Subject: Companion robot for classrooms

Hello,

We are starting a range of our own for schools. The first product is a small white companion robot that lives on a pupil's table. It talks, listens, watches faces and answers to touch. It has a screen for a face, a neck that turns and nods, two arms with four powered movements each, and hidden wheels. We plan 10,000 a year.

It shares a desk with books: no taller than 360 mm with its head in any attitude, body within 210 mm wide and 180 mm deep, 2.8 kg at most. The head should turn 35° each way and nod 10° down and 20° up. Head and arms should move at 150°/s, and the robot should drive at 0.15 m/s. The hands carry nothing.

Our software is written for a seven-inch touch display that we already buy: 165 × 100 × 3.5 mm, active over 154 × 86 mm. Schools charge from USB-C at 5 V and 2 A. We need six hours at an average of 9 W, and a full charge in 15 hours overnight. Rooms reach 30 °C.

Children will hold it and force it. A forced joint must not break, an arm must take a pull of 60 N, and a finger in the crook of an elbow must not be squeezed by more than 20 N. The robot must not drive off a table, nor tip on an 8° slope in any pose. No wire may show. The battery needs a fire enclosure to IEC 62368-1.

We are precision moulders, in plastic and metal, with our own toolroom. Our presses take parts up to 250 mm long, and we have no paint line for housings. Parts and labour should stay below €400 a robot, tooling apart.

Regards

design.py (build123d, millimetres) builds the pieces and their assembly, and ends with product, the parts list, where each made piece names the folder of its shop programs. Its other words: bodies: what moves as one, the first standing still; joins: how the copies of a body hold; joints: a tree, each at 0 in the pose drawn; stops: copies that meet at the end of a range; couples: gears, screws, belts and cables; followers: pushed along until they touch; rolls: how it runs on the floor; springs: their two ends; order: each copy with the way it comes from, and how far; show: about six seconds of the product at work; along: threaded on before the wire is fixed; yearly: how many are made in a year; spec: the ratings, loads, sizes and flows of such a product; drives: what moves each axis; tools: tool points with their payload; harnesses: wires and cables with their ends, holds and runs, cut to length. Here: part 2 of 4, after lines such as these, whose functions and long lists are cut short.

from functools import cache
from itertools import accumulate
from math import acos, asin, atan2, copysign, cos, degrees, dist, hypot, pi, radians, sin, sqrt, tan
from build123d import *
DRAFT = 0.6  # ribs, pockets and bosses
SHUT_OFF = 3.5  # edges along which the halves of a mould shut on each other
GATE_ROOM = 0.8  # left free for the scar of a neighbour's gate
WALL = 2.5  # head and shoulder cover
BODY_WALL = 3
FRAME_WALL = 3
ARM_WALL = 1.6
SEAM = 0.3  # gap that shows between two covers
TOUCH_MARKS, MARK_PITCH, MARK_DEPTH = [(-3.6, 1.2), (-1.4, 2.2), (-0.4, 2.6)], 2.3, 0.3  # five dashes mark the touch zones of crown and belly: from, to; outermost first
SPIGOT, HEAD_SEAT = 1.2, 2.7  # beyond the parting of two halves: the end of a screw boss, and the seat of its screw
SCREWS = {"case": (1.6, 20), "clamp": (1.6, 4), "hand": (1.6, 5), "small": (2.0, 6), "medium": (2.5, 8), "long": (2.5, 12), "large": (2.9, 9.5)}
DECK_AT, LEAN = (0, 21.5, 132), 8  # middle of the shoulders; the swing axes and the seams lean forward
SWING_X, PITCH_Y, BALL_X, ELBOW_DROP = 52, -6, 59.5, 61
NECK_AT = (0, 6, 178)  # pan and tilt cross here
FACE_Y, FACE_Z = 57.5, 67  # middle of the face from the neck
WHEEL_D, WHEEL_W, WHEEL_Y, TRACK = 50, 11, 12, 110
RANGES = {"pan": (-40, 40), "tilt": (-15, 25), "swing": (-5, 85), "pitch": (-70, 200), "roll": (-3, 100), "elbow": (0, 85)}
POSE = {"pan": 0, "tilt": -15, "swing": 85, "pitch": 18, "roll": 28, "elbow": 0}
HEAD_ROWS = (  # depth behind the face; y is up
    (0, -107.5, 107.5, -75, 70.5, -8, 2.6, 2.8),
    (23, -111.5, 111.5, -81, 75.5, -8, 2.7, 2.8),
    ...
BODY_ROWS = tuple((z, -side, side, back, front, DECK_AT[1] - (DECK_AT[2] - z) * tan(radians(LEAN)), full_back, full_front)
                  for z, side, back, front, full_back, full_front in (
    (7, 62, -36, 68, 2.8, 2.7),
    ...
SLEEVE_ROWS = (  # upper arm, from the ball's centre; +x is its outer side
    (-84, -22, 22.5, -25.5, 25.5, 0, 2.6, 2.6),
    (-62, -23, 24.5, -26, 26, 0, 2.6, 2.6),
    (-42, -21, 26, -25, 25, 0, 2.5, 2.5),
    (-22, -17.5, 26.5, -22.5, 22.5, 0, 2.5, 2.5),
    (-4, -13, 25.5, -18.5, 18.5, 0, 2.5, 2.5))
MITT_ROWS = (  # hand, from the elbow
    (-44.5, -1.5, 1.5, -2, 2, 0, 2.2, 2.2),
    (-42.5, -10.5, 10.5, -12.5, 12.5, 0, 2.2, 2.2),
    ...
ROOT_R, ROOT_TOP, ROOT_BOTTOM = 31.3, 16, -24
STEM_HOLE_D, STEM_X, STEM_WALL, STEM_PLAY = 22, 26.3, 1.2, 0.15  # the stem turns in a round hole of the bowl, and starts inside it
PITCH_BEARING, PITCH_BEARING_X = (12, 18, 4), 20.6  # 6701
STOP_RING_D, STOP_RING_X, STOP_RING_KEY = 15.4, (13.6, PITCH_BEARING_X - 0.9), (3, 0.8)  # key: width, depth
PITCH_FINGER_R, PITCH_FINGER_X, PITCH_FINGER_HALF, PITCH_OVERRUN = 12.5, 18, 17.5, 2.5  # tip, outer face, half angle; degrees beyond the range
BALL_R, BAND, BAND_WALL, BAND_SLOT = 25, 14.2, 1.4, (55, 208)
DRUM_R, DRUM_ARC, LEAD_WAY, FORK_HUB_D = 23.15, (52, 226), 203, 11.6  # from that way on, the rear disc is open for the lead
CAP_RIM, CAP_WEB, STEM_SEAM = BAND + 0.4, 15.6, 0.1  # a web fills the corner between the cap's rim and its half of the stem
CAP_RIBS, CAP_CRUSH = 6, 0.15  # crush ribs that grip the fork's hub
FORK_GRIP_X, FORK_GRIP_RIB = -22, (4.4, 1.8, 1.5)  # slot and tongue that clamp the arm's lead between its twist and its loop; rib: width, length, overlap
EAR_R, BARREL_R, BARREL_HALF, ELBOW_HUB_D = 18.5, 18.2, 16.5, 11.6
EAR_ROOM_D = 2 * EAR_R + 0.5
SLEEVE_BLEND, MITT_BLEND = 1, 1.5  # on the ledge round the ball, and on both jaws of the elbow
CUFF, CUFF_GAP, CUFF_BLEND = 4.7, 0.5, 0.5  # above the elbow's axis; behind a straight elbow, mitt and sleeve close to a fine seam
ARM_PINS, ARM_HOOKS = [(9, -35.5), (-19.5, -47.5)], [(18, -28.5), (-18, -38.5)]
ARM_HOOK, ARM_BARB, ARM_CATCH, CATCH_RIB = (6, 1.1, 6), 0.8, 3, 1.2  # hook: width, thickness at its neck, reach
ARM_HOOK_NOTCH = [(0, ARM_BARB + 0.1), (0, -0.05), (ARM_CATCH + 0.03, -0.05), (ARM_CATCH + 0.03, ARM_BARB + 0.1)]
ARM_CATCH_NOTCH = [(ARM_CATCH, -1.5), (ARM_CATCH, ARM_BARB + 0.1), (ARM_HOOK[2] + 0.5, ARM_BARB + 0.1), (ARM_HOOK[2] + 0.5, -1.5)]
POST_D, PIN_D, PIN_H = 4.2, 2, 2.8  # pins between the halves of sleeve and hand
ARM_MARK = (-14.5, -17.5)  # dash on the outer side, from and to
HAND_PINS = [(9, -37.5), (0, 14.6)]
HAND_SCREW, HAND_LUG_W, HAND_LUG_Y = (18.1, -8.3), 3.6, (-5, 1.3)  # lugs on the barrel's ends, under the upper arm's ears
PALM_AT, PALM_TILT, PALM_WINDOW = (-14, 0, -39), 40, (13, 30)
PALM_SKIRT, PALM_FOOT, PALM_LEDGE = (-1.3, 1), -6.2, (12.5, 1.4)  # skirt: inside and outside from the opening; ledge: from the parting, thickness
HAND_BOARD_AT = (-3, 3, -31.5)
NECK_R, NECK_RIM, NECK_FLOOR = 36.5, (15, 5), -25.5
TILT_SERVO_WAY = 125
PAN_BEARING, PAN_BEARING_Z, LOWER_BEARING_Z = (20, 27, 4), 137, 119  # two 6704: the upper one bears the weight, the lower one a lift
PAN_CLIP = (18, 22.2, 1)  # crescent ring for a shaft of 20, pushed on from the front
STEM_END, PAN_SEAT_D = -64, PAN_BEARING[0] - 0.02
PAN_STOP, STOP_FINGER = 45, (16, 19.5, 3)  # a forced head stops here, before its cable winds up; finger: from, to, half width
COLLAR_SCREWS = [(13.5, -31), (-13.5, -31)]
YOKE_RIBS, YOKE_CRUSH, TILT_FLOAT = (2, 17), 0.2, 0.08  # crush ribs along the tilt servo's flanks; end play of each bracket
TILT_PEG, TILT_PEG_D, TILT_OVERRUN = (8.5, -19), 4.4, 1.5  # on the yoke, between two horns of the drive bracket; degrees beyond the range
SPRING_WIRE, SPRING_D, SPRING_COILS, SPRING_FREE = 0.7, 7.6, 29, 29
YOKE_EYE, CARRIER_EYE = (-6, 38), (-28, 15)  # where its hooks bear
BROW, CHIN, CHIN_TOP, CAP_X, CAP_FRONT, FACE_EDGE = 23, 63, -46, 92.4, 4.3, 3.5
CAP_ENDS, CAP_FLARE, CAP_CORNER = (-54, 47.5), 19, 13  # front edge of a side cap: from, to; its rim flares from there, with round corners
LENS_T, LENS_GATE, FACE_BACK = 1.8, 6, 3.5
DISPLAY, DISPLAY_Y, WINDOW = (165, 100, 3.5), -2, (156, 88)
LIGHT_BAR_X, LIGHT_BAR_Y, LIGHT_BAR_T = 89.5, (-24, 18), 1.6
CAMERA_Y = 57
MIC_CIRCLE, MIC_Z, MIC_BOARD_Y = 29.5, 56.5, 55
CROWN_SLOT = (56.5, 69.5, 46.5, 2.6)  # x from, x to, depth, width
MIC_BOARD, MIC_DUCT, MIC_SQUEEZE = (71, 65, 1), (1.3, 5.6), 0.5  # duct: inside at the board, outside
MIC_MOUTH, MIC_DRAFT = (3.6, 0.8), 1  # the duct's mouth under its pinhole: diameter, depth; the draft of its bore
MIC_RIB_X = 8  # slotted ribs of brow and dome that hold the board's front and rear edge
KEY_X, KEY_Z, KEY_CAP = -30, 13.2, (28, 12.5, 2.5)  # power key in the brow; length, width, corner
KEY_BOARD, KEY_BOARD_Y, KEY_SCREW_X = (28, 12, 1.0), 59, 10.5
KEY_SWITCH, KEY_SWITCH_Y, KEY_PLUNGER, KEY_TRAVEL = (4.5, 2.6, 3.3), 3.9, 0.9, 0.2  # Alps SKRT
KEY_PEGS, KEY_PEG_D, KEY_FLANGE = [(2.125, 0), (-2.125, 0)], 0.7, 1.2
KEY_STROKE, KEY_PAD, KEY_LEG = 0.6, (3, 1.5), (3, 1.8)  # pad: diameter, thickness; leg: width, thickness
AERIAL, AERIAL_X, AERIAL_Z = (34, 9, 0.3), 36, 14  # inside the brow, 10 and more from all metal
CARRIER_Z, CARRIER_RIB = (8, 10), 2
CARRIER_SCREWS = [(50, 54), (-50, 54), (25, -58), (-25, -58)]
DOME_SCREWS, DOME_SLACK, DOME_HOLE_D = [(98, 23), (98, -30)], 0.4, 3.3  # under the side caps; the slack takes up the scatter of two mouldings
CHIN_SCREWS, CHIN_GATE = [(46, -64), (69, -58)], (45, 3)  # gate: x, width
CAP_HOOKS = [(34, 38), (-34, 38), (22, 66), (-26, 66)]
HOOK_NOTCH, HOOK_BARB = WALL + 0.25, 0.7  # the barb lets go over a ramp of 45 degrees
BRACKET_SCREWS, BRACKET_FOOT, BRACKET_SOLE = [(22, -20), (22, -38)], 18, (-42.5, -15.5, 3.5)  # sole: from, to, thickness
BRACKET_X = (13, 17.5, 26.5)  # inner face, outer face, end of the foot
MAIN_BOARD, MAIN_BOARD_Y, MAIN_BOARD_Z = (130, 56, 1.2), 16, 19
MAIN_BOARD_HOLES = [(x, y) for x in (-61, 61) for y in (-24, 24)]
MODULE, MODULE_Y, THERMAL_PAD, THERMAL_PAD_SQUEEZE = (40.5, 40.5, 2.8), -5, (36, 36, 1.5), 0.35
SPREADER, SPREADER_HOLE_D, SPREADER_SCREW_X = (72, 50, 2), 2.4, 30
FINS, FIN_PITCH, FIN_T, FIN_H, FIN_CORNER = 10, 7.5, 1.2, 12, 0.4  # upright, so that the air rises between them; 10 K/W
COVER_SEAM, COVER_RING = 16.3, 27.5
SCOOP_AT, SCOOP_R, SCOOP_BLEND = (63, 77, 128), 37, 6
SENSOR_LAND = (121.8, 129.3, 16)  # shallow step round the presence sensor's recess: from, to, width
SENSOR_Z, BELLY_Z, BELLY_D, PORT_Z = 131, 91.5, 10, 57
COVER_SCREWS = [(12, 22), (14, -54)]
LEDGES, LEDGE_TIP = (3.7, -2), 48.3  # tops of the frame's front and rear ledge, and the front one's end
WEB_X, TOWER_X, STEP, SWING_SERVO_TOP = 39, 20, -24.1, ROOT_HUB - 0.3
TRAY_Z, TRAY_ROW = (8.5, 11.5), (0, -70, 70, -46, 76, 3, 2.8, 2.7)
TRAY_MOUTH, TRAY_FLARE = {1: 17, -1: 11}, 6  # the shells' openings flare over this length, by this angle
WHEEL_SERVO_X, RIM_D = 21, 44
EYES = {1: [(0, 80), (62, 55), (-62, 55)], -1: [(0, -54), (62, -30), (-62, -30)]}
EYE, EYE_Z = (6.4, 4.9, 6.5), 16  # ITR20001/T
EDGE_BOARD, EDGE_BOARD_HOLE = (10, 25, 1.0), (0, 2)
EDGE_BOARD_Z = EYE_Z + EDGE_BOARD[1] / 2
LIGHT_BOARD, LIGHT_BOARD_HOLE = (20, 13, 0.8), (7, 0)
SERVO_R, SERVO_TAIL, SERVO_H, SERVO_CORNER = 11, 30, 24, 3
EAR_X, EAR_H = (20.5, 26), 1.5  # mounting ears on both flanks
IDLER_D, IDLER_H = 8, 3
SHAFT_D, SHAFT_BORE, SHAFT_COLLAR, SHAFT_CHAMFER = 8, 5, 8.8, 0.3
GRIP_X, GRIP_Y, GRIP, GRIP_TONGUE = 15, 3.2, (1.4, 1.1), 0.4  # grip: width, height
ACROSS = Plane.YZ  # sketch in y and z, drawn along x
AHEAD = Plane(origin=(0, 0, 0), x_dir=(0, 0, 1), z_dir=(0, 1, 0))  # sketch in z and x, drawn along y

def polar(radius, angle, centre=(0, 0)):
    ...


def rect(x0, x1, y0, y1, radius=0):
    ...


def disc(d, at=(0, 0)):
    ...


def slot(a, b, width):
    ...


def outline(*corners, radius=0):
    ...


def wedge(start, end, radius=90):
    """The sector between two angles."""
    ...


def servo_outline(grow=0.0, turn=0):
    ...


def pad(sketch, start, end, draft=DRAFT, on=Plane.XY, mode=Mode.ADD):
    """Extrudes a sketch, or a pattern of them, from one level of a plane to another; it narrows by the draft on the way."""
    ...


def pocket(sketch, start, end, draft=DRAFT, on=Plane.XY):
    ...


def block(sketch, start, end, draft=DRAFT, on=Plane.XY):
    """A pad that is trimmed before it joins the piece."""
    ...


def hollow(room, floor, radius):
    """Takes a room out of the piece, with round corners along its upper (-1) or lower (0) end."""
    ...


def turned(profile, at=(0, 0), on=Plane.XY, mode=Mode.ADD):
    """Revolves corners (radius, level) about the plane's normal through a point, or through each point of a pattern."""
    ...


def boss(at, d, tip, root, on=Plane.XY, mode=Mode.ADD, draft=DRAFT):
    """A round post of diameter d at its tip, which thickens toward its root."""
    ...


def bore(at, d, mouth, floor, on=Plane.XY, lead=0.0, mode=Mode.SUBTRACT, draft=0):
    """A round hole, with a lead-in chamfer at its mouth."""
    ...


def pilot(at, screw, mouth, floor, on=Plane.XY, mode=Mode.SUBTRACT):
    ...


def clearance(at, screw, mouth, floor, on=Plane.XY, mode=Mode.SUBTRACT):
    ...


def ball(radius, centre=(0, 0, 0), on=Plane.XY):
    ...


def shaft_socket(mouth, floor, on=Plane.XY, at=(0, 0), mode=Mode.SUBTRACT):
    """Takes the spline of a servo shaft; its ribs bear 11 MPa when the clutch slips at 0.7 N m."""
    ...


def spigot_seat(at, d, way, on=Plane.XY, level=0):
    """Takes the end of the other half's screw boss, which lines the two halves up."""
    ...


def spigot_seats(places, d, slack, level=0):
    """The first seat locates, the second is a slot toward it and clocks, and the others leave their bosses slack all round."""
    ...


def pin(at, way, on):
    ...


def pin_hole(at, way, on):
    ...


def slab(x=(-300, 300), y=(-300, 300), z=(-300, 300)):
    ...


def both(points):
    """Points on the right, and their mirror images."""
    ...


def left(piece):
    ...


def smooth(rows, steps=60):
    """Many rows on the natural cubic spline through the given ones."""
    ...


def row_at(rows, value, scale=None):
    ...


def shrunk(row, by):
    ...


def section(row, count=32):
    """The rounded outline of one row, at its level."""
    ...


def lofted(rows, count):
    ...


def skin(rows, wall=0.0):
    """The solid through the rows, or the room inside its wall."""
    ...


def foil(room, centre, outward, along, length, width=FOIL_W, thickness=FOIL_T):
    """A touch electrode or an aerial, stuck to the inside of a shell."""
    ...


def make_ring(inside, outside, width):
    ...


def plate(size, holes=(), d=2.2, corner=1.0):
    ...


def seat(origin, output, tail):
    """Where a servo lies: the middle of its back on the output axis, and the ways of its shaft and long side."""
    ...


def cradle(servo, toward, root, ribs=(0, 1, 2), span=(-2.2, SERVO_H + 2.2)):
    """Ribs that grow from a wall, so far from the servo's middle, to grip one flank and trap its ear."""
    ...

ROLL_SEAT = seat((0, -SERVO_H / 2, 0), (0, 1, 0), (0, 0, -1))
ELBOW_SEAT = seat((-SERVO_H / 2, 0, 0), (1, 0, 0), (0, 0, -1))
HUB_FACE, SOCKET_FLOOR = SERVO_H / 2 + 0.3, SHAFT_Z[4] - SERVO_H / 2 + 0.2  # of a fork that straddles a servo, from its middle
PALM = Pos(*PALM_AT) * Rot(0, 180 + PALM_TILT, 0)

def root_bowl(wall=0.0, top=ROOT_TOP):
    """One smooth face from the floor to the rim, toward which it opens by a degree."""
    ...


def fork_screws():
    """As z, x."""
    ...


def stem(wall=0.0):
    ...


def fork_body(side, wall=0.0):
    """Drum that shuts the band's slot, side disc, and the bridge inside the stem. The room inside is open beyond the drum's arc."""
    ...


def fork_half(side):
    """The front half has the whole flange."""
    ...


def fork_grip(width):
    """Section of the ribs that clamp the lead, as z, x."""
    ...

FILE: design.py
def make_pitch_stop():
    """Along z; the finger points along +x."""
    (near, far), (width, depth), r = STOP_RING_X, STOP_RING_KEY, PITCH_BEARING[0] / 2
    keys = [rect(side * (r - depth), side * (r + 1), -width / 2, width / 2) for side in (1, -1)]
    with BuildPart() as ring:
        pad(disc(STOP_RING_D), near, far)
        pad(wedge(-PITCH_FINGER_HALF, PITCH_FINGER_HALF) & disc(2 * PITCH_FINGER_R), near, PITCH_FINGER_X)
        pocket(disc(2 * r + 0.06) - keys, near, far, -DRAFT)
        bore((0, 0), 2 * r + 0.4, far, far - 0.4, lead=0.2)
    return ring.part


@cache
def make_fork_rear():
    with BuildPart() as fork:
        add(fork_half(-1))
        add(slab(x=(-50, -BALL_R - 0.2)), mode=Mode.SUBTRACT)
        bore((0, 0), IDLER_D + 0.2, -HUB_FACE, -SOCKET_FLOOR, AHEAD, 0.4)
        rib, _, overlap = FORK_GRIP_RIB
        tongue = slab(y=(-BAND, -overlap - 0.1)).fuse(slab(z=(0.05 - GRIP[0] / 2, GRIP[0] / 2 - 0.05)))
        add((block(fork_grip(rib), -BAND, -GRIP[1] / 2, on=AHEAD) & tongue) & fork_body(-1, ARM_WALL / 2))
        for at in fork_screws():
            boss(at, 6.4, 0, 1 - BAND, AHEAD)
            boss(at, 4.2, -HEAD_SEAT, -BAND - 1, AHEAD, Mode.SUBTRACT)
            spigot_seat(at, 4.2, -1, AHEAD)
            clearance(at, "small", 0, -HEAD_SEAT, AHEAD)
    return fork.part


def under_cap():
    """All that lies under the cap's rim."""
    return boss((0, 0), 2 * sqrt(BALL_R ** 2 - CAP_RIM ** 2), CAP_RIM, 0, mode=Mode.PRIVATE, draft=SHUT_OFF)


def make_ball_cap():
    """A side of the ball, which flows into one half of the stem; z points away from the band."""
    upright = Rot(90, 0, 0)
    with BuildPart() as cap:
        add(ball(BALL_R) & slab(z=(CAP_RIM, 50)))
        add((upright * stem()) & block(rect(STEM_X - BALL_X, 0, -BALL_R, BALL_R), STEM_SEAM / 2, BALL_R))
        add(under_cap() & slab((-BALL_R, 0), (-CAP_WEB / 2, CAP_WEB / 2)))
        for room in (ball(BALL_R - BAND_WALL), upright * stem(STEM_WALL)):
            add(room, mode=Mode.SUBTRACT)
        r, crest, mouth = FORK_HUB_D / 2 + 0.15, FORK_HUB_D / 2 - CAP_CRUSH, BAND + 0.1
        tube = turned([(r, mouth), (r + 0.95, mouth), (r + 1.1, BALL_R), (r - 0.11, BALL_R)], mode=Mode.PRIVATE)
        rib = block(outline((r + 0.3, mouth), (crest, mouth + 0.8), (crest - 0.11, BALL_R), (r + 0.3, BALL_R)), -0.3, 0.3, 0, Plane.XZ)
        add(tube.fuse(*(rib.rotate(Axis.Z, 360 * k / CAP_RIBS) for k in range(CAP_RIBS))) & ball(BALL_R - BAND_WALL / 2))
    return cap.part


def sleeve_top(wall=0.0):
    """All that lies below the slanted ledge round the ball."""
    return block(outline((-40, -26.5 - wall), (19 - 2.5 * wall, -9 - 1.75 * wall), (40, -9.6 - 1.75 * wall), (40, -100), (-40, -100)), -40, 40, 0, Plane.XZ)


@cache
def arm_body(side, wall=0.0):
    """Sleeve with its ears and the notch for the hand, and the ball."""
    cuff = wall - ELBOW_DROP + CUFF
    with BuildPart() as body:
        pad(outline((-40, 5), (-40, cuff), (0.2 - 0.41 * wall, cuff), (45, cuff + 44.8 + 0.41 * wall), (45, 5)), -side, side * 32, on=ACROSS)
        pad(disc(2 * (EAR_R - wall), (0, -ELBOW_DROP)), -side, side * 32, on=ACROSS)
        add(sleeve_top(wall), mode=Mode.INTERSECT)
        add(skin(SLEEVE_ROWS, wall), mode=Mode.INTERSECT)
        if not wall:
            cuts = body.faces().filter_by(lambda face: abs(face.normal_at().Z) > 0.6 and face.center().Z > cuff + 5)
            sleeve = body.faces().filter_by(GeomType.BSPLINE).filter_by(lambda face: abs(face.normal_at().Z) < 0.6)
            fillet([edge for edge in cuts.edges() if edge in sleeve.edges()], SLEEVE_BLEND)
        add(ball(BALL_R - wall * BAND_WALL / ARM_WALL, on=AHEAD.rotated((0, -side * 30, 0))) & slab(x=(-side, side * 50), y=(-BAND - wall, BAND + wall)))
    return body.part


def cap_rooms(side):
    """Either side of the band, whose edges have draft toward the parting."""
    band = pad(rect(-BAND, BAND, -30, 30), side * (BALL_R + 1), -side * (BALL_R + 1), on=ACROSS, mode=Mode.PRIVATE)
    return ball(BALL_R + 0.55, on=AHEAD.rotated((0, -side * 30, 0))) - band


def band_slot():
    return block(wedge(*BAND_SLOT, 32), -BAND - 3, BAND + 3, 0, Plane.XZ)


def roll_servo_room(side):
    return block(rect(-HUB_FACE - 0.2, HUB_FACE + 0.2, -SERVO_TAIL, 0), 0, side * (SERVO_R + 0.15), on=ACROSS)


def barrel_room(side):
    return boss((0, -ELBOW_DROP), 2 * BARREL_R + 0.9, side * (BARREL_HALF + 0.4), -2 * side, ACROSS, Mode.PRIVATE)


def upper_arm_half(side):
    with BuildPart() as half:
        add(arm_body(side) - arm_body(side, ARM_WALL))
        add(roll_servo_room(side), mode=Mode.SUBTRACT)
        filled = arm_body(side, ARM_WALL / 2)
        add(cradle(ROLL_SEAT, (side, 0, 0), 28, ribs=(1, 2), span=(-2, SERVO_H + 2)) & filled)
        for room in (cap_rooms(side), band_slot(), barrel_room(side), slab(x=(0, -side * 50))):
            add(room, mode=Mode.SUBTRACT)
        add(boss((0, -ELBOW_DROP), ELBOW_HUB_D, side * HUB_FACE, side * 30, ACROSS, Mode.PRIVATE) & filled)
        add([boss(at, POST_D, 0, side * 30, ACROSS, Mode.PRIVATE) & filled for at in ARM_PINS])
    return half.part


def at_hook(profile, y, z, top=None):
    """A prism across a hook of the sleeve, a little wider than the hook."""
    half = ARM_HOOK[0] / 2 + 0.5
    return block(outline(*((x, y + copysign(1, y) * out) for x, out in profile)), z - half, top or z + half, 0)


@cache
def make_upper_arm_outer():
    with BuildPart() as cover:
        add(upper_arm_half(1))
        shaft_socket(HUB_FACE, 20.5, ACROSS, (0, -ELBOW_DROP))
        pin_hole(ARM_PINS, 1, ACROSS)
        half = ARM_HOOK[0] / 2 - 0.3
        for y, z in ARM_HOOKS:
            for low in (z - half, z + half - CATCH_RIB):
                catch = block(rect(y, copysign(30, y), low, low + CATCH_RIB), 0.3, 30, -DRAFT, ACROSS)
                add((catch - at_hook(ARM_CATCH_NOTCH, y, z)) & skin(SLEEVE_ROWS, ARM_WALL / 2))
        add(block(slot(*((0, z) for z in ARM_MARK), 1), 20, 40, 0, ACROSS) - skin(SLEEVE_ROWS, MARK_DEPTH), mode=Mode.SUBTRACT)
    return cover.part


@cache
def make_upper_arm_inner():
    with BuildPart() as cover:
        add(upper_arm_half(-1))
        bore((0, -ELBOW_DROP), IDLER_D + 0.24, -HUB_FACE, -19.5, ACROSS, 0.4, draft=DRAFT)
        pin(ARM_PINS, 1, ACROSS)
        width, thick, tip = ARM_HOOK
        hook = [(-20, ARM_BARB + 0.22), (ARM_CATCH + 1, ARM_BARB - 0.05), (tip, -0.3), (tip, -thick), (-20, -thick - 0.28)]
        for y, z in ARM_HOOKS:
            blade = at_hook(hook, y, z) - at_hook(ARM_HOOK_NOTCH, y, z)
            add((blade & block(rect(-30, 30, z - width / 2, z + width / 2), tip, -25, -DRAFT, ACROSS)) & skin(SLEEVE_ROWS, ARM_WALL / 2))
    return cover.part


def cheeks(side, wall=0.0):
    """All that lies between the barrel's two end walls; they thicken away from the parting."""
    half = BARREL_HALF - (wall or 0.2)
    return block(rect(-60, 30, -half, half), -side, side * 40, DRAFT if wall else -DRAFT, AHEAD)


def ear_rooms(side, wall=0.0):
    return block(disc(EAR_ROOM_D - wall), -40, 40, 0, ACROSS) - cheeks(side, wall)


@cache
def mitt(side, wall=0.0):
    """Its top slopes away in front, and meets the sleeve's cuff behind."""
    seam = CUFF - CUFF_GAP - wall
    edge = [(-1, 4.1 - 1.3 * wall), (40, -30.3 - 1.3 * wall)] if side > 0 else [(1, seam + 0.25), (-40, seam - 0.25)]
    with BuildPart() as body:
        pad(outline(*edge, (side * 40, -60), (-side, -60)), -40, 40, 0, ACROSS)
        add(skin(MITT_ROWS, wall), mode=Mode.INTERSECT)
        jaw = body.faces().filter_by(GeomType.PLANE).sort_by(Axis.Z)[-1].edges().filter_by(GeomType.BSPLINE)
        if not wall:
            fillet(jaw, MITT_BLEND if side > 0 else CUFF_BLEND)
        elif wall == ARM_WALL:
            fillet(jaw, wall / 2)
    return body.part


@cache
def hand_body(side, wall=0.0):
    """Mitt and elbow barrel."""
    with BuildPart() as body:
        add(mitt(side, wall))
        add(ear_rooms(side, wall), mode=Mode.SUBTRACT)
        add(block(disc(2 * (BARREL_R - wall)), -40, 40, 0, ACROSS) & cheeks(side, wall))
    return body.part


def palm_prism(grow=0.0):
    with BuildPart() as prism:
        with BuildSketch(Plane(PALM).offset(-9)):
            Ellipse(PALM_WINDOW[0] / 2 + grow, PALM_WINDOW[1] / 2 + grow)
        extrude(amount=20)
    return prism.part


def palm_cone(grow, height=10):
    """Rises with draft from the foot of the window's skirt."""
    with BuildPart() as cone:
        for rise in (0, height):
            with BuildSketch(Plane(PALM).offset(PALM_FOOT + rise)):
                Ellipse(*(size / 2 + grow - rise * tan(radians(DRAFT)) for size in PALM_WINDOW))
        loft()
    return cone.part


def lug_lane(x, z, grow=0.0):
    """The strip beside the barrel's end in which a screw lug lies."""
    half = HAND_LUG_W / 2 + grow
    return rect(z - half, z + half, x - copysign(half + 0.1, x), x + copysign(half + 0.1, x))


def hand_half(side):
    x, y, z = HAND_BOARD_AT
    length, width, thick = LIGHT_BOARD
    with BuildPart() as half:
        add(hand_body(side) - hand_body(side, ARM_WALL))
        add(palm_prism(), mode=Mode.SUBTRACT)
        filled = hand_body(side, ARM_WALL / 2)
        top = 1 if side > 0 else CUFF
        webs = block(outline((0, -EAR_R - 0.5), (side * 30, -EAR_R - 0.9), (side * 30, top), (0, top)), -20, 20, 0, ACROSS)
        add(((cheeks(side) - cheeks(side, ARM_WALL)) & webs) & mitt(side, ARM_WALL / 2))
        add(cradle(ELBOW_SEAT, (0, side, 0), 30, ribs=(1, 2), span=(-1.6, SERVO_H + 1.6)) & filled)
        add(block(rect(-0.65, 0.65, 2, 12), side * (SERVO_R + 0.02), side * 30, -DRAFT, AHEAD) & filled)
        for edge in (x - 5.3, x + 5.3):
            add(block(rect(z - thick - 1.5, z + 1.3, edge - 0.65, edge + 0.65), side * 28, y + side * (length / 2 - 1.5), on=AHEAD) & filled)
        near, ledge = PALM_LEDGE
        add((PALM * block(rect(PALM_FOOT - 0.1 - ledge, PALM_FOOT - 0.1, -16, 16), side * near, side * 25, -DRAFT, AHEAD)) & filled)
        pocket(rect(x - width / 2, x + width / 2, y - length / 2 - 0.05, y + length / 2 + 0.05), z, z - thick, 0)
        bore((0, 0), ELBOW_HUB_D + 0.6, -30, 30, ACROSS)
        add(slab(y=(0, -side * 50)), mode=Mode.SUBTRACT)
        for px, pz in HAND_PINS:
            add(boss((pz, px), POST_D, 0, side * 30, AHEAD, Mode.PRIVATE) & filled)
        for px, pz in both([HAND_SCREW]):
            lug = rect(pz - HAND_LUG_W / 2, pz + HAND_LUG_W / 2, copysign(BARREL_HALF - 1, px), px) + disc(HAND_LUG_W, (pz, px))
            pad(lug, HAND_LUG_Y[side > 0], 0, on=AHEAD)
    return half.part


@cache
def make_hand_front():
    with BuildPart() as hand:
        add(hand_half(1))
        for x, z in HAND_PINS:
            pin_hole((z, x), 1, AHEAD)
        for x, z in both([HAND_SCREW]):
            pocket(lug_lane(x, z), HAND_LUG_Y[1], BARREL_R, -DRAFT, AHEAD)
            clearance((z, x), "hand", 0, HAND_LUG_Y[1], AHEAD)
        pocket(rect(13.2, 25, -13.5, -4, 1), -1, 20, 0, AHEAD)
    return hand.part


@cache
def make_hand_rear():
    with BuildPart() as hand:
        add(hand_half(-1))
        for x, z in HAND_PINS:
            pin((z, x), 1, AHEAD)
        for x, z in both([HAND_SCREW]):
            pilot((z, x), "hand", 0, HAND_LUG_Y[0] + 0.6, AHEAD)
            corner = block(lug_lane(x, z, 0.4), -26, -12, on=AHEAD) & mitt(-1, ARM_WALL / 2)  # no core reaches behind the lug
            add(corner - block(disc(EAR_ROOM_D), -40, 40, 0, ACROSS))
    return hand.part


def make_hand_foil():
    return foil(skin(MITT_ROWS, ARM_WALL), (0, 0, -11.5), (0, -1, 0), (0, 0, 1), 11)


def make_palm_window():
    with BuildPart() as window:
        inside, outside = PALM_SKIRT
        add(PALM.inverse() * (skin(MITT_ROWS) & palm_cone(-0.02)))
        add(PALM.inverse() * (skin(MITT_ROWS, ARM_WALL + 0.05) & palm_cone(outside)))
        add(PALM.inverse() * (skin(MITT_ROWS, ARM_WALL) & palm_cone(inside)), mode=Mode.SUBTRACT)
    return window.part


# ---------------------------------------------------------------- neck, about the point where its axes cross

TILT_SEAT = seat((-SERVO_H / 2, 0, 0), (1, 0, 0), (0, *polar(1, TILT_SERVO_WAY)))
YOKE_HALF, YOKE_FLOOR = SERVO_H / 2, PAN_BEARING_Z + PAN_BEARING[2] - NECK_AT[2] + 2


def stem_core():
    """Socket, cable bore and lightening groove of the yoke's stem."""
    floor = STEM_END + SOCKET_FLOOR - HUB_FACE
    with BuildPart() as core:
        shaft_socket(STEM_END, floor, mode=Mode.ADD)
        bore((0, 0), 6.2, floor, YOKE_FLOOR + 3, mode=Mode.ADD, draft=DRAFT)
        turned([(5.7, STEM_END), (7.8, STEM_END), (7.5, YOKE_FLOOR - 1), (6, YOKE_FLOOR - 1)])
    return core.part


def make_neck_yoke(stock=0.0):
    """The stem is moulded with stock, and milled to the bearings' bore."""
    upper, clip, r = PAN_BEARING_Z - NECK_AT[2], LOWER_BEARING_Z - NECK_AT[2], PAN_SEAT_D / 2 + stock
    groove, shoulder = clip - PAN_CLIP[2] - 0.1, PAN_BEARING[0] / 2 + 1.3
    ears = lambda grow: rect(EAR_X[0] - grow, EAR_X[1] + grow, -SERVO_R - EAR_H - grow, SERVO_R + EAR_H + grow, 0.4 + grow).rotate(Axis.Z, TILT_SERVO_WAY)
    near, far, half_width = STOP_FINGER
    finger = outline((9, YOKE_FLOOR), (near, YOKE_FLOOR), (near, upper + 1), (far, upper + 1), (far, YOKE_FLOOR + 2), (14, YOKE_FLOOR + 4.5), (9, YOKE_FLOOR + 4.5))
    eye, rib = (YOKE_EYE[0] - 1.5, YOKE_EYE[1]), 0.7 - YOKE_CRUSH
    with BuildPart() as yoke:
        boss(TILT_PEG, TILT_PEG_D, YOKE_HALF + 3.5, 0, ACROSS)
        for side in (1, -1):
            pad(finger, 0, side * half_width, on=ACROSS)
            pad(slot(eye, (eye[0] - 2, eye[1] - 8), 7), 0, side * 1.2, on=ACROSS)
            for shape in (servo_outline(2.2, TILT_SERVO_WAY), ears(1.9), rect(-9.5, 9.5, YOKE_FLOOR, 0)):
                pad(shape, 0, side * YOKE_HALF, on=ACROSS)
            pad(rect(-13.5, 13.5, COLLAR_SCREWS[0][1] - 1, COLLAR_SCREWS[0][1] + 1), 0, side * YOKE_HALF, on=ACROSS)
            boss(COLLAR_SCREWS, 4.4, side * YOKE_HALF, 0, ACROSS)
            pilot(COLLAR_SCREWS, "small", side * YOKE_HALF, side, ACROSS)
            chamber = outline((-7.5, YOKE_FLOOR + 2), (7.5, YOKE_FLOOR + 2), (5.2, -13), (-7.5, -13), radius=1)
            for shape in (servo_outline(0.16, TILT_SERVO_WAY), ears(0.25), chamber):
                pocket(shape, side * YOKE_HALF, 0, on=ACROSS)
        bore(eye, 3, -2, 2, ACROSS)
        ribs = [(-SERVO_R - rib, 0), (SERVO_TAIL + rib, 0), *((x, side * (SERVO_R + rib)) for x in YOKE_RIBS for side in (1, -1))]
        turned([(0, 0.3), (0.25, 0.3), (0.6, 2.5), (0.7, SERVO_H / 2), (0.58, SERVO_H - 0.3), (0, SERVO_H - 0.3)], ribs, TILT_SEAT)
        turned([(0, STEM_END), (r - stock - 0.5, STEM_END), (r, STEM_END + stock + 0.5), (r, groove), (PAN_CLIP[0] / 2, groove), (PAN_CLIP[0] / 2, clip), (r, clip),
                (r, upper + PAN_BEARING[2]), (shoulder, upper + PAN_BEARING[2]), (shoulder, YOKE_FLOOR + 0.5), (0, YOKE_FLOOR + 0.8)])
        add(stem_core(), mode=Mode.SUBTRACT)
    return yoke.part


def collar_body(wall=0.0):
    rear, front = (h + 4 * wall for h in NECK_RIM)
    profile = outline((-40, NECK_FLOOR + wall), (40, NECK_FLOOR + wall), (40, front - 1), (-40, rear + 1))
    return ball(NECK_R - wall, on=Plane.XY.rotated((0, 0, 180))) & block(profile, -wall, 40, on=ACROSS)


def collar_opening():
    return slab(x=(-5, YOKE_HALF), y=(-9.7, 9.7), z=(NECK_FLOOR - 1, NECK_FLOOR + 3))


def collar_flange():
    return rect(-16.5, 16.5, COLLAR_SCREWS[0][1] - 3, NECK_FLOOR + 1.2, 1)


@cache
def make_neck_collar():
    with BuildPart() as collar:
        room = collar_body(ARM_WALL)
        corner = room.faces().filter_by(GeomType.SPHERE).edges().sort_by(Axis.Z)[0]
        add(collar_body() - room.fillet(ARM_WALL, [corner]))
        pad(collar_flange(), YOKE_HALF, YOKE_HALF + 1.5, 0, ACROSS)
        add(collar_opening(), mode=Mode.SUBTRACT)
        for at in COLLAR_SCREWS:
            clearance(at, "small", YOKE_HALF, YOKE_HALF + 2, ACROSS)
    return collar.part


# ---------------------------------------------------------------- head: x right, y up, z behind the face

PIVOT = (-FACE_Z, FACE_Y)
MICROPHONES = [polar(MIC_CIRCLE, 60 * k) for k in range(6)]
THRUST_FACE = YOKE_HALF + TILT_FLOAT
CHEEK_BOARD_Z = 10
SPREADER_Z = MAIN_BOARD_Z + MAIN_BOARD[2] + MODULE[2] + THERMAL_PAD[2] - THERMAL_PAD_SQUEEZE
KEY_BOARD_Z, KEY_STEM = KEY_Z - KEY_SWITCH[2] / 2 - KEY_BOARD[2], KEY_BOARD_Y + KEY_SWITCH_Y + KEY_SWITCH[1] / 2 + KEY_PLUNGER
MIC_FRONT, MIC_REAR = MIC_Z - MIC_BOARD[1] / 2, MIC_Z + MIC_BOARD[1] / 2
LENS_ROW = shrunk(HEAD_ROWS[0], FACE_EDGE + 1.2)


def neck_room():
    return ball(NECK_R + 0.6, (0, *PIVOT), ACROSS)


def cap_x(depth):
    """The side wall of the dome, which has draft."""
    return CAP_X - abs(depth - BROW) * tan(radians(0.8))


def beyond_cap(side, shift=0.0):
    edge = [(CAP_X + shift + (BROW + 5) * tan(radians(SHUT_OFF)), -5), (CAP_X + shift, BROW), (cap_x(130) + shift, 130), (130, 130), (130, -5)]
    return block(outline(*((side * x, z) for x, z in edge)), -100, 100, 0, Plane.XZ)


def cap_room(side, gap=0.0):
    low, high = (CAP_ENDS[0] - gap, CAP_FRONT - gap), (CAP_ENDS[1] + gap, CAP_FRONT - gap)
    rim = outline(low, high, polar(140, 90 - CAP_FLARE, high), polar(140, 90 + CAP_FLARE, low), radius=CAP_CORNER + gap)
    return beyond_cap(side, SEAM - gap) & block(rim, side * 80, side * 125, 0, ACROSS)


def chin_room(gap=0.0):
    return block(outline((-100, 0), (CHIN_TOP + gap + CHIN * tan(radians(SHUT_OFF)), 0), (CHIN_TOP + gap, CHIN + gap), (-100, CHIN + gap)), -120, 120, 0, ACROSS)


def face_body():
    rows = smooth(HEAD_ROWS)
    depths = [FACE_EDGE * (1 - cos(radians(a))) for a in range(15, 90, 3)] + [FACE_EDGE + k * (BROW - FACE_EDGE) / 40 for k in range(41)]
    rounded = [shrunk(row_at(rows, d), FACE_EDGE - sqrt(FACE_EDGE ** 2 - max(FACE_EDGE - d, 0) ** 2)) for d in depths]
    return lofted(rounded, 16)


def key_prism(grow=0.0, draft=0):
    length, width, corner = KEY_CAP
    x, z = length / 2 + grow, width / 2 + grow
    return block(rect(KEY_Z - z, KEY_Z + z, KEY_X - x, KEY_X + x, corner + grow), KEY_BOARD_Y + 4, 95, draft, AHEAD)

def make_key_cap():
    """Its flange lies under the brow, and its stem stands with a pad on the switch, whose dome returns it."""
    (width, thick), edge, z = KEY_LEG, KEY_BOARD_Y + KEY_BOARD[1] / 2, KEY_BOARD_Z + KEY_BOARD[2] / 2
    with BuildPart() as cap:
        add(skin(HEAD_ROWS) & key_prism(0, DRAFT))
        add(skin(HEAD_ROWS, WALL + 0.05) & key_prism(KEY_FLANGE, DRAFT))
        add(skin(HEAD_ROWS, WALL + 1.1), mode=Mode.SUBTRACT)
        boss((KEY_Z, KEY_X), KEY_PAD[0], KEY_STEM + KEY_PAD[1], KEY_STEM + 6, AHEAD)
        for x in (KEY_X - KEY_SCREW_X, KEY_X + KEY_SCREW_X):
            leg = block(rect(z - thick / 2, z + thick / 2, x - width / 2, x + width / 2), edge + KEY_STROKE, 80, -DRAFT, AHEAD)
            add(leg & skin(HEAD_ROWS, WALL / 2))
    return cap.part


def make_key_pad():
    with BuildPart() as cushion:
        pad(disc(KEY_PAD[0]), 0, KEY_PAD[1], 0)
    return cushion.part


def make_key_board():
    with BuildPart() as board:
        add(plate(KEY_BOARD, both([(KEY_SCREW_X, 0)])))
        for x, y in KEY_PEGS:
            bore((x, KEY_SWITCH_Y + y), KEY_PEG_D + 0.2, 0, KEY_BOARD[2])
    return board.part


def plunger_section(grow=0.0):
    middle = KEY_SWITCH[2] / 2
    return rect(middle - 0.6 - grow, middle + 0.6 + grow, -1 - grow, 1 + grow)


def make_power_key():
    """Tactile switch that is pressed from the side, along -y."""
    with BuildPart() as key:
        add(plate(KEY_SWITCH, corner=0.2))
        for at in KEY_PEGS:
            pad(disc(KEY_PEG_D, at), 0.6, -0.6, 0)
        pocket(plunger_section(0.04), -KEY_TRAVEL, KEY_SWITCH[1], 0, AHEAD)
        pocket(plunger_section(0.44), -KEY_TRAVEL, 0.4, 0, AHEAD)
    return key.part


def make_key_plunger():
    with BuildPart() as plunger:
        pad(plunger_section(), 0, KEY_SWITCH[1] / 2 + KEY_PLUNGER, 0, AHEAD)
        pad(plunger_section(0.4), 0, 0.4, 0, AHEAD)
    return plunger.part


def board_slot(edge, way):
    """Takes an edge of the microphone board, and lifts it over a ramp."""
    low, high = MIC_BOARD_Y - MIC_BOARD[2], MIC_BOARD_Y + 0.1
    mouth = [(low, 0), (low, 1.5), (low - 1, 3.6), (high + 0.6, 3.6), (high, 1.5), (high, 0)]
    return pocket(outline(*((y, edge + way * (d - 0.05)) for y, d in mouth)), -MIC_RIB_X - 2, MIC_RIB_X + 2, 0, ACROSS)


def make_face_frame():
    half_w, half_h = DISPLAY[0] / 2 + 0.15, DISPLAY[1] / 2 + 0.15
    with BuildPart() as frame:
        add(face_body())
        add(skin(HEAD_ROWS, WALL) & slab(z=(FACE_BACK, 40)), mode=Mode.SUBTRACT)
        for side in (1, -1):
            add(cap_room(side, SEAM), mode=Mode.SUBTRACT)
        add(neck_room(), mode=Mode.SUBTRACT)
        ribs = [block(rect(x - 0.7, x + 0.7, 51, 90), FACE_BACK - 0.5, BROW - 1) for x, _ in both([(MIC_RIB_X, 0), (72, 0)])]  # they stiffen the brow
        add([rib & skin(HEAD_ROWS, WALL / 2) for rib in ribs])
        for x in (MIC_RIB_X, -MIC_RIB_X):
            pad(rect(x - 1, x + 1, MIC_BOARD_Y - 3.6, MIC_BOARD_Y + 2.4), FACE_BACK, MIC_FRONT + 3.4)
        board_slot(MIC_FRONT, 1)
        add(key_prism(SEAM / 2), mode=Mode.SUBTRACT)
        for x in (KEY_X - KEY_SCREW_X, KEY_X + KEY_SCREW_X):
            edge = KEY_BOARD_Y - KEY_BOARD[1] / 2
            pad(rect(x - 1, x + 1, edge - 4, KEY_BOARD_Y), FACE_BACK, KEY_BOARD_Z + KEY_BOARD[2] + 0.3)  # its toe bears the board's lower edge
            pocket(rect(x - 2, x + 2, edge - 0.05, KEY_BOARD_Y + 1), KEY_BOARD_Z + 2, KEY_BOARD_Z, 0)
            boss((x, KEY_BOARD_Y), 4.4, KEY_BOARD_Z, FACE_BACK)
            pilot((x, KEY_BOARD_Y), "small", KEY_BOARD_Z, FACE_BACK)
        pocket(section(shrunk(LENS_ROW, -0.2)), -1, LENS_T + 0.1, 0)
        pocket(slot(*both([(LENS_GATE / 2 + 0.2, LENS_ROW[3])]), 2 * GATE_ROOM), -1, LENS_T + 0.1, 0)
        pocket(rect(-WINDOW[0] / 2, WINDOW[0] / 2, DISPLAY_Y - WINDOW[1] / 2, DISPLAY_Y + WINDOW[1] / 2, 1), 0, FACE_BACK, 0)
        for sx in (1, -1):
            fences = ((33, 43, half_h, half_h + 1.2), (half_w, half_w + 1.2, 30, 40))
            pad([rect(sx * x0, sx * x1, DISPLAY_Y + sy * y0, DISPLAY_Y + sy * y1) for sy in (1, -1) for x0, x1, y0, y1 in fences], FACE_BACK, FACE_BACK + 3)
            x, y = sx * LIGHT_BAR_X, sum(LIGHT_BAR_Y) / 2
            pocket(slot((x, LIGHT_BAR_Y[0]), (x, LIGHT_BAR_Y[1]), 1.8), 0, FACE_BACK, 0)
        pad(rect(-5.6, 5.6, CAMERA_Y - 5.6, CAMERA_Y + 5.6, 1), FACE_BACK, FACE_BACK + 3)
        pocket(rect(-4.3, 4.3, CAMERA_Y - 4.3, CAMERA_Y + 4.3), FACE_BACK + 3, FACE_BACK, 0)
        bore((0, CAMERA_Y), 6, 0, FACE_BACK)
        boss(CARRIER_SCREWS, 4.6, CARRIER_Z[0], FACE_BACK)
        pilot(CARRIER_SCREWS, "small", CARRIER_Z[0], FACE_BACK - 0.4)
        for places, tip in ((DOME_SCREWS, BROW + SEAM + SPIGOT), (CHIN_SCREWS, BROW + SEAM)):
            boss(both(places), 5.2, tip, FACE_BACK)
            pilot(both(places), "medium", tip, FACE_BACK + 2)
    return frame.part


def make_face_lens():
    with BuildPart() as lens:
        pad(section(LENS_ROW), 0, LENS_T, 0)
    return lens.part


def make_light_bar():
    """Light guide beside the screen; it carries its lamp board."""
    half = (LIGHT_BAR_Y[1] - LIGHT_BAR_Y[0]) / 2
    with BuildPart() as bar:
        pad(slot((0, -half), (0, half), 1.7), FACE_BACK, LENS_T + 0.2, 0)
        pad(slot((0, -half), (0, half), 6), FACE_BACK, FACE_BACK + LIGHT_BAR_T, 0)
        at = (0, -LIGHT_BOARD_HOLE[0])
        boss(at, 4.4, CHEEK_BOARD_Z, FACE_BACK + LIGHT_BAR_T)
        pilot(at, "small", CHEEK_BOARD_Z, FACE_BACK + 0.55)
    return bar.part


@cache
def dome_body(wall=0.0):
    return skin(HEAD_ROWS, wall) - beyond_cap(1, -wall) - beyond_cap(-1, -wall)


def touch_marks(rows, z):
    dashes = enumerate(TOUCH_MARKS + TOUCH_MARKS[-2::-1], 1 - len(TOUCH_MARKS))
    marks = [slot((z + start, k * MARK_PITCH), (z + end, k * MARK_PITCH), 0.9) for k, (start, end) in dashes]
    return [block(mark, 56, 95, 0, AHEAD) - skin(rows, MARK_DEPTH) for mark in marks]


def crown_holes():
    x0, x1, z, width = CROWN_SLOT
    return [*(block(disc(1.4, (MIC_Z + dz, x)), 56, 95, 0, AHEAD) for x, dz in MICROPHONES), *touch_marks(HEAD_ROWS, MIC_Z),
            *(block(slot((z, side * x0), (z, side * x1), width), 56, 95, 0, AHEAD) for side in (1, -1))]


def hook_holes(side):
    return [block(rect(y - copysign(2.3, y), y + copysign(0.05, y), z - 3.8, z + 3.8), side * (cap_x(z) - WALL - 0.5), side * 125, 0, ACROSS) for y, z in CAP_HOOKS]


def make_head_dome():
    with BuildPart() as dome:
        add(dome_body() - dome_body(WALL))
        for room in (slab(z=(-10, BROW + SEAM)), chin_room(SEAM), neck_room(), crown_holes(), hook_holes(1) + hook_holes(-1)):
            add(room, mode=Mode.SUBTRACT)
        pocket([rect(x - width, x + width, -90, CHIN_TOP) for x, width in both([CHIN_GATE])], CHIN, CHIN + GATE_ROOM, 30)
        tabs = [rect(copysign(CAP_X - 1.5, x), x + copysign(4.3, x), y - 4.3, y + 4.3, 1) for x, y in both(DOME_SCREWS)]
        pad(tabs, BROW + SEAM, BROW + SEAM + HEAD_SEAT, 0)
        bore(both(DOME_SCREWS), DOME_HOLE_D, BROW, BROW + 4)
        spigot_seats(both(DOME_SCREWS[:1]) + both(DOME_SCREWS[1:]), 5.2, DOME_SLACK, BROW + SEAM)
        edge, under, filled = MIC_BOARD[0] / 2, MIC_BOARD_Y - MIC_BOARD[2], skin(HEAD_ROWS, WALL / 2)
        for side in (1, -1):  # the microphone board slides up two rails into slotted ribs
            rail = [(edge - 0.1, 80), (edge - 0.1, under + 0.2), (edge - 2.2, under + 0.2), (edge - 2.2, under - 2.2), (edge + 2.3, under - 2.2), (edge + 2.3, 80)]
            add(block(outline(*((side * x, y) for x, y in rail)), MIC_REAR + 7, MIC_Z - 12) & filled)
            add(block(rect(side * MIC_RIB_X - 1, side * MIC_RIB_X + 1, under - 4, 80), 104, MIC_REAR - 3.4) & filled)
        board_slot(MIC_REAR, -1)
    return dome.part


def chin_flange(y):
    """The back of the chin's screw flange, which has draft."""
    return BROW + SEAM + 1.5 + (CHIN_TOP - y) * tan(radians(DRAFT))


@cache
def make_chin():
    front = BROW + SEAM
    with BuildPart() as chin:
        add((skin(HEAD_ROWS) & chin_room() & slab(x=(9, 120), z=(front, 90))) - skin(HEAD_ROWS, WALL))
        flange = outline((-90, front), (-54, front), (-54, chin_flange(-54)), (-90, chin_flange(-90)))
        add((block(flange, 30, 80, 0, ACROSS) & block(rect(0, CHIN, 39.5, 75.5), -90, -50, on=AHEAD)) & skin(HEAD_ROWS, WALL / 2))
        for room in (beyond_cap(1), neck_room()):
            add(room, mode=Mode.SUBTRACT)
        for at in CHIN_SCREWS:
            clearance(at, "medium", BROW, BROW + 4)
    return chin.part


@cache
def make_side_cap():
    with BuildPart() as cap:
        add((skin(HEAD_ROWS) & cap_room(1)) - skin(HEAD_ROWS, WALL))
        for y, z in CAP_HOOKS:
            out, catch = copysign(1, y), cap_x(z) - WALL - 0.1
            hook = [(26, 0.7), (HOOK_NOTCH, 0.45), (HOOK_NOTCH, 0), (0, 0), (-HOOK_BARB, HOOK_BARB), (-1.1, HOOK_BARB), (-2.9, -0.3), (-2.9, -0.95), (26, -1.25)]
            blade = outline(*((catch + u, y + out * v) for u, v in hook))
            add(block(blade, z - 3.5, z + 3.5, 0) & skin(HEAD_ROWS, WALL / 2))
        for z in (11, 80):  # dashes that mark the touch zone
            add(block(slot((-4, z - 2), (-4, z + 2), 1), 90, 120, 0, ACROSS) - skin(HEAD_ROWS, MARK_DEPTH), mode=Mode.SUBTRACT)
    return cap.part


@cache
def make_cheek_foil():
    return foil(skin(HEAD_ROWS, WALL), (0, -4, 35), (1, 0, 0), (0, 0, 1), 42)


def make_crown_foil():
    return foil(skin(HEAD_ROWS, WALL), (0, 0, MIC_Z), (0, 1, 0), (1, 0, 0), 40)


def make_aerial():
    return foil(skin(HEAD_ROWS, WALL), (AERIAL_X, 0, AERIAL_Z), (0, 1, 0), (1, 0, 0), *AERIAL)


def eye_window():
    """The room under the bridge that takes the balance spring's hook."""
    y, z = CARRIER_EYE
    return block(rect(-4.2, 4.2, y - 3.3, y + 3.3), CARRIER_Z[0], z, SHUT_OFF)


def make_head_carrier():
    front, back = CARRIER_Z
    low, high = DISPLAY_Y - DISPLAY[1] / 2, DISPLAY_Y + DISPLAY[1] / 2
    with BuildPart() as carrier:
        pad(rect(-82, 82, low, high, 4), front, back + 2.5)
        for x, y in CARRIER_SCREWS:
            pad(slot((x, y), (x, y * 0.8), 8), front, back, 0)
            clearance((x, y), "small", front, back)
        (x, upper), (_, lower) = BRACKET_SCREWS
        top_screw, _, bottom_screw, _ = CARRIER_SCREWS
        knee, corner = (x, upper), (top_screw[0], high - 1.2)
        ribs = [((bottom_screw[0], low - 2), (x, lower)), ((x, lower), (x, corner[1])), (knee, corner), (knee, (80.5, upper)),
                *(((0, y), (end, y)) for end, y in (knee, (x, lower), corner))]
        # Deep ribs lead the neck's load from the brackets to the four screws
        webs = [pad(slot((side * x0, y0), (side * x1, y1), CARRIER_RIB), back, BRACKET_FOOT) for side in (1, -1) for (x0, y0), (x1, y1) in ribs]
        hollow(block(rect(-80.4, 80.4, low + 1.6, high - 1.6, 2.4), back + 2.5, back) - webs, 0, CARRIER_RIB / 2)
        for side in (1, -1):
            pocket(rect(side * 44, side * 74, -44, -26, 4), front, back, 0)
        y, z = CARRIER_EYE
        pad(rect(-6, 6, y - 1.2, y + 1.2), back, z + 2.2)
        add(eye_window(), mode=Mode.SUBTRACT)
        pocket(rect(66, 79, MAIN_BOARD_Y - 13, MAIN_BOARD_Y + 13, 2), front, back, 0)  # for the display's flat cable
        for places, screw, top in (([(x, y + MAIN_BOARD_Y) for x, y in MAIN_BOARD_HOLES], "small", MAIN_BOARD_Z),
                                   (both([(SPREADER_SCREW_X, MAIN_BOARD_Y + MODULE_Y)]), "small", SPREADER_Z), (both(BRACKET_SCREWS), "long", BRACKET_FOOT)):
            boss(places, 2.2 * SCREWS[screw][0], top, back)
            pilot(places, screw, top, front)
    return carrier.part


def tilt_bracket():
    (y, z), (inner, outer, toe), (low, high, thick) = PIVOT, BRACKET_X, BRACKET_SOLE
    with BuildPart() as bracket:
        arm = outline((y - 5, z - 4.5), (low, BRACKET_FOOT), (high, BRACKET_FOOT), (y + 4.5, z + 5))
        pad(arm, inner, outer, on=ACROSS)
        pocket(offset(arm, -2, kind=Kind.INTERSECTION, mode=Mode.PRIVATE), outer, inner + 2, on=ACROSS)
        add(block(rect(low, high, 0, BRACKET_FOOT + thick + 0.08), inner, toe, on=ACROSS) & slab(z=(BRACKET_FOOT, 50)))
        pad(disc(14, PIVOT), inner, SOCKET_FLOOR + 1.3, on=ACROSS)
        pad(disc(25, PIVOT), THRUST_FACE, 14.2, 0, ACROSS)  # on servo and yoke
        for at in BRACKET_SCREWS:
            clearance(at, "long", BRACKET_FOOT, BRACKET_FOOT + thick + 1)
    return bracket.part


def make_tilt_drive_bracket():
    radius, peg = hypot(*TILT_PEG), degrees(atan2(-TILT_PEG[0], TILT_PEG[1]))
    beyond = degrees(asin(TILT_PEG_D / 2 / radius)) + TILT_OVERRUN
    bowed, raised = (peg + end + side * beyond for end, side in zip((-limit for limit in RANGES["tilt"]), (1, -1)))
    with BuildPart() as bracket:
        add(tilt_bracket())
        horns = (wedge(raised - 18, bowed + 18) & disc(2 * radius + 4)) - (wedge(raised, bowed) - disc(2 * radius - TILT_PEG_D - 1.5))
        pad(Pos(*PIVOT) * horns, BRACKET_X[0], BRACKET_X[0] + 2.5, on=ACROSS)
        bore(PIVOT, SHAFT_D + 0.5, THRUST_FACE, HUB_FACE, ACROSS)
        shaft_socket(HUB_FACE, SOCKET_FLOOR, ACROSS, PIVOT)
    return bracket.part


def make_tilt_idler_bracket():
    with BuildPart() as bracket:
        add(left(tilt_bracket()))
        bore(PIVOT, IDLER_D + 0.18, -THRUST_FACE, -SOCKET_FLOOR, ACROSS, 0.4)
    return bracket.part


SPRING_FITTED = dist(YOKE_EYE, tuple((Rot(POSE["tilt"], 0, 0) * Pos(0, FACE_Y - CARRIER_EYE[1], FACE_Z + CARRIER_EYE[0])).position)[1:])


def make_balance_spring():
    return make_ring(SPRING_D - 2 * SPRING_WIRE, SPRING_D, SPRING_FITTED)


def make_microphone_boot():
    """Rubber ducts from the six pinholes to the microphones, so narrow that they ring above the speech band; the crown squeezes them."""
    with BuildPart() as boot:
        turned([(MIC_CIRCLE - 4.5, MIC_BOARD_Y), (MIC_CIRCLE, MIC_BOARD_Y), (MIC_CIRCLE, MIC_BOARD_Y + 1.2), (MIC_CIRCLE - 4.5, MIC_BOARD_Y + 1.2)], (MIC_Z, 0), AHEAD)
        for x, dz in MICROPHONES:
            at = (MIC_Z + dz, x)
            duct = boss(at, MIC_DUCT[1], 80, MIC_BOARD_Y, AHEAD, Mode.PRIVATE) & skin(HEAD_ROWS, WALL - MIC_SQUEEZE)
            add(duct)
            add(block(disc(MIC_MOUTH[0], at), MIC_BOARD_Y, 80, 0, AHEAD) - Pos(0, -MIC_MOUTH[1], 0) * duct, mode=Mode.SUBTRACT)
            boss(at, MIC_DUCT[0], MIC_BOARD_Y, 80, AHEAD, Mode.SUBTRACT, MIC_DRAFT)
    return boot.part


def make_microphone_board():
    x, y = MIC_BOARD[0] / 2, MIC_BOARD[1] / 2
    with BuildPart() as board:
        with BuildSketch() as shape:
            add(rect(-x, x, -y, y))
            chamfer(shape.vertices(), 13)
        extrude(amount=MIC_BOARD[2])
    return board.part


def make_main_board():
    with BuildPart() as board:
        add(plate(MAIN_BOARD, MAIN_BOARD_HOLES, corner=2))
        for at in both([(SPREADER_SCREW_X, MODULE_Y)]):
            bore(at, 6, 0, MAIN_BOARD[2])
    return board.part


def make_light_board():
    return plate(LIGHT_BOARD, [LIGHT_BOARD_HOLE])


def fin_section():
    """Corners of the extrusion, as z, x."""
    half, base = SPREADER[0] / 2, SPREADER[2]
    fins = [(z, FIN_PITCH * (k - (FINS - 1) / 2) + side * FIN_T / 2) for k in range(FINS) for z, side in ((base, -1), (base + FIN_H, -1), (base + FIN_H, 1), (base, 1))]
    return [(0, -half), (base, -half), *fins, (base, half), (0, half)]


def make_heat_spreader():
    with BuildPart() as spreader:
        pad(outline(*fin_section(), radius=FIN_CORNER), -SPREADER[1] / 2, SPREADER[1] / 2, 0, AHEAD)
        for at in both([(SPREADER_SCREW_X, 0)]):
            bore(at, SPREADER_HOLE_D, 0, SPREADER[2])
    return spreader.part


def make_display():
    with BuildPart() as display:
        add(plate(DISPLAY))
        x, y = (size / 2 - SEAM for size in WINDOW)
        pad(rect(-x, x, -y, y, 1), 0, LENS_T + 0.1 - FACE_BACK, 0)  # touch glass, bonded to the lens
        pad(rect(67, 71, MAIN_BOARD_Y - DISPLAY_Y - 10, MAIN_BOARD_Y - DISPLAY_Y + 10), DISPLAY[2], DISPLAY[2] + 2.6, 0)
    return display.part


def make_camera():
    with BuildPart() as camera:
        pad(rect(-4.25, 4.25, -4.25, 4.25, 0.4), 0, 4.5, 0)
        pad(disc(5.6), 0, -1.5, 0)
        boss((0, 0), 2, -1.1, -1.5, mode=Mode.SUBTRACT, draft=60)
    return camera.part


# ---------------------------------------------------------------- body, in the robot's own frame

DECK = Pos(*DECK_AT) * Rot(-LEAN, 0, 0)
PAN_SEAT = seat((0, NECK_AT[1], NECK_AT[2] + STEM_END - 0.3 - SERVO_H), (0, 0, 1), (0, -1, 0))
SWING_SEAT = Plane(DECK * seat((SWING_X, 0, SWING_SERVO_TOP - SERVO_H), (0, 0, 1), (0, -1, 0)).location)
WHEEL_SEAT = seat((WHEEL_SERVO_X, WHEEL_Y, WHEEL_D / 2), (1, 0, 0), (0, -1, 0))
TOP_TAB_Z = LEDGES[0] - FRAME_WALL - 0.1
SENSOR_Y = 53  # shoulder of the presence sensor


def deck(y, z):
    """A point of the leaning shoulder frame, as y and z of the robot."""
    return tuple((DECK * Pos(0, y, z)).position)[1:]


def sensor_dimple(grow=0.0):
    with BuildPart() as dimple:
        with BuildSketch(Plane((0, 62.5, SENSOR_Z), x_dir=(0, 1, -2), z_dir=(-1, 0, 0))):
            add(slot((0, 0), (10, 0), 13 + 2 * grow))
            split(bisect_by=Plane.XZ)
        revolve(axis=Axis((0, 62.5, SENSOR_Z), (0, 1, -2)))
    return dimple.part


@cache
def torso(wall=0.0):
    """The body with the scoops for the shoulder balls and the dimple for the presence sensor."""
    with BuildPart() as body:
        add(skin(BODY_ROWS, wall))
        for centre in both([SCOOP_AT]):
            add(ball(SCOOP_R + wall, centre, Plane((0, 0, 0), x_dir=(centre[0], 63, 0), z_dir=(-centre[0], 63, 40))), mode=Mode.SUBTRACT)
        if not wall:
            fillet(body.faces().filter_by(GeomType.SPHERE).edges(), SCOOP_BLEND)
            low, high, width = SENSOR_LAND
            add(block(slot((low, 0), (high, 0), width), 50, 80, 0, AHEAD) - skin(BODY_ROWS, MARK_DEPTH), mode=Mode.SUBTRACT)
        add(sensor_dimple(wall), mode=Mode.SUBTRACT)
    return body.part


def root_rooms():
    return [DECK * Pos(side * SWING_X, 0, 0) * Rot(0, 0, 90 - 90 * side) * root_bowl(-0.8, ROOT_TOP + 3) for side in (1, -1)]


def tray_room(side):
    """The opening of the front (1) or rear (-1) shell round the tray; it widens toward the side seam."""
    half, middle, length = TRAY_ROW[2] - 0.5, TRAY_ROW[5], TRAY_MOUTH[side]
    mouth = both([(half, middle + side * length), (half + (length + 5) * tan(radians(TRAY_FLARE)), middle - side * 5)])
    return block(section(shrunk(TRAY_ROW, -SEAM)) + outline(*mouth[:2], *mouth[:1:-1]), 0, 16, 0)


def tab_outline(at, grow=0.0):
    (x, y), half = at, 4.5 + grow
    return rect(x - half, x + half, y + half, y - 30, 2)


def rear_tab(at, grow=0.0):
    """Lies in a recess under the tray; its top has draft."""
    (under, floor), y = TRAY_Z, at[1]
    profile = outline((y + 8, under), (y - 32, under), *((y - d, floor + d * tan(radians(DRAFT))) for d in (32, -8)))
    return block(profile, -80, 80, 0, ACROSS) & block(tab_outline(at, grow), 0, 16, 0)


def eye_shaft(x, y):
    """The opening through which an edge sensor sees the table."""
    half_x, half_y = EYE[0] / 2 + 0.4, copysign(EYE[1] / 2 + 0.4, y)
    return block(rect(x - half_x, x + half_x, y - 1.6 * half_y, y + half_y, 0.6), 0, EYE_Z + 6, 0)


def shell(side):
    """The front (1) or rear (-1) shell: the front one's tongue laps into the rear one along the side seams."""
    lap, seam = (1.65, 0.1) if side > 0 else (1.25, -0.1)
    front = (DECK * slab(y=(seam, 200))).fuse(skin(BODY_ROWS, lap) & DECK * slab(y=(seam - 2.2, 5)))
    with BuildPart() as half:
        add(torso() & DECK * slab(y=(-side * 4, side * 200), z=(-200, COVER_SEAM - 0.2)))
        add(front, mode=Mode.INTERSECT if side > 0 else Mode.SUBTRACT)
        for room in (torso(BODY_WALL), *root_rooms(), tray_room(side)):
            add(room, mode=Mode.SUBTRACT)
        edge = cover_edge(side)
        for x in (-22, 22):  # ribs whose tips stand behind the shoulder cover's rim
            rib = outline(deck(edge + side * 15, COVER_SEAM - 0.4), deck(edge - side * 3.6, COVER_SEAM - 0.4), deck(edge - side * 5.6, COVER_SEAM + 1),
                          deck(edge - side * 7, COVER_SEAM + 1), deck(edge - side * 7, COVER_SEAM - 3), deck(edge + side * 15, COVER_SEAM - 24))
            blade = block(rib, x - 2, x + 2, 0, ACROSS) & block(rect(100, 170, x - 0.85, x + 0.85), side * 70, 0, on=AHEAD)
            add(blade & torso(BODY_WALL / 2))
        add([eye_shaft(*at) for at in EYES[side]], mode=Mode.SUBTRACT)
        mounts, pilots = [], []
        for x, y in EYES[side]:  # a boss takes the board's screw, and a guide keeps the board upright
            face, screw, rib = y - side * EYE[1] / 2, (EDGE_BOARD_Z + EDGE_BOARD_HOLE[1], x), x + copysign(EDGE_BOARD[0] / 2 + 0.65, x)
            mounts += [boss(screw, 4.4, face, face + side * 32, AHEAD, Mode.PRIVATE),
                       block(rect(screw[0] - 4, screw[0] + 4, rib - 0.55, rib + 0.55), face - side * EDGE_BOARD[2], face + side * 32, -DRAFT, AHEAD)]
            pilots.append(pilot(screw, "small", face, face + side * 9, AHEAD, Mode.PRIVATE))
        add([mount & torso(BODY_WALL / 2) for mount in mounts])
        add(pilots, mode=Mode.SUBTRACT)
    return half.part


@cache
def cover_outline():
    """Where the shoulder cover meets the shells, and the two discs over the roots."""
    with BuildSketch() as sketch:
        add(Pos(0, 0, -COVER_SEAM) * (DECK.inverse() * skin(BODY_ROWS) & slab(z=(0, COVER_SEAM))).faces().sort_by(Axis.Z)[-1])
        with Locations(*both([(SWING_X, 0)])):
            Circle(ROOT_R)
    corners = [v for v in sketch.vertices() if abs(hypot(abs(v.X) - SWING_X, v.Y) - ROOT_R) < 0.01 and abs(v.Y) > 10]
    with BuildPart() as prism:
        pad(sketch.sketch, 0, -WALL, 0)
        fillet([prism.edges().filter_by(Axis.Z).sort_by_distance(corner)[0] for corner in corners], 6)
    return prism.faces().sort_by(Axis.Z)[-1]


def cover_edge(side):
    return side * max(side * v.Y for v in (cover_outline() & slab(x=(21.9, 22.1))).vertices())


def tab_seat():
    """Both ends of the face with which a top tab lies under the frame's ledge."""
    return [deck(COVER_SCREWS[0][1] + dy, TOP_TAB_Z) for dy in (-4, 5.4)]
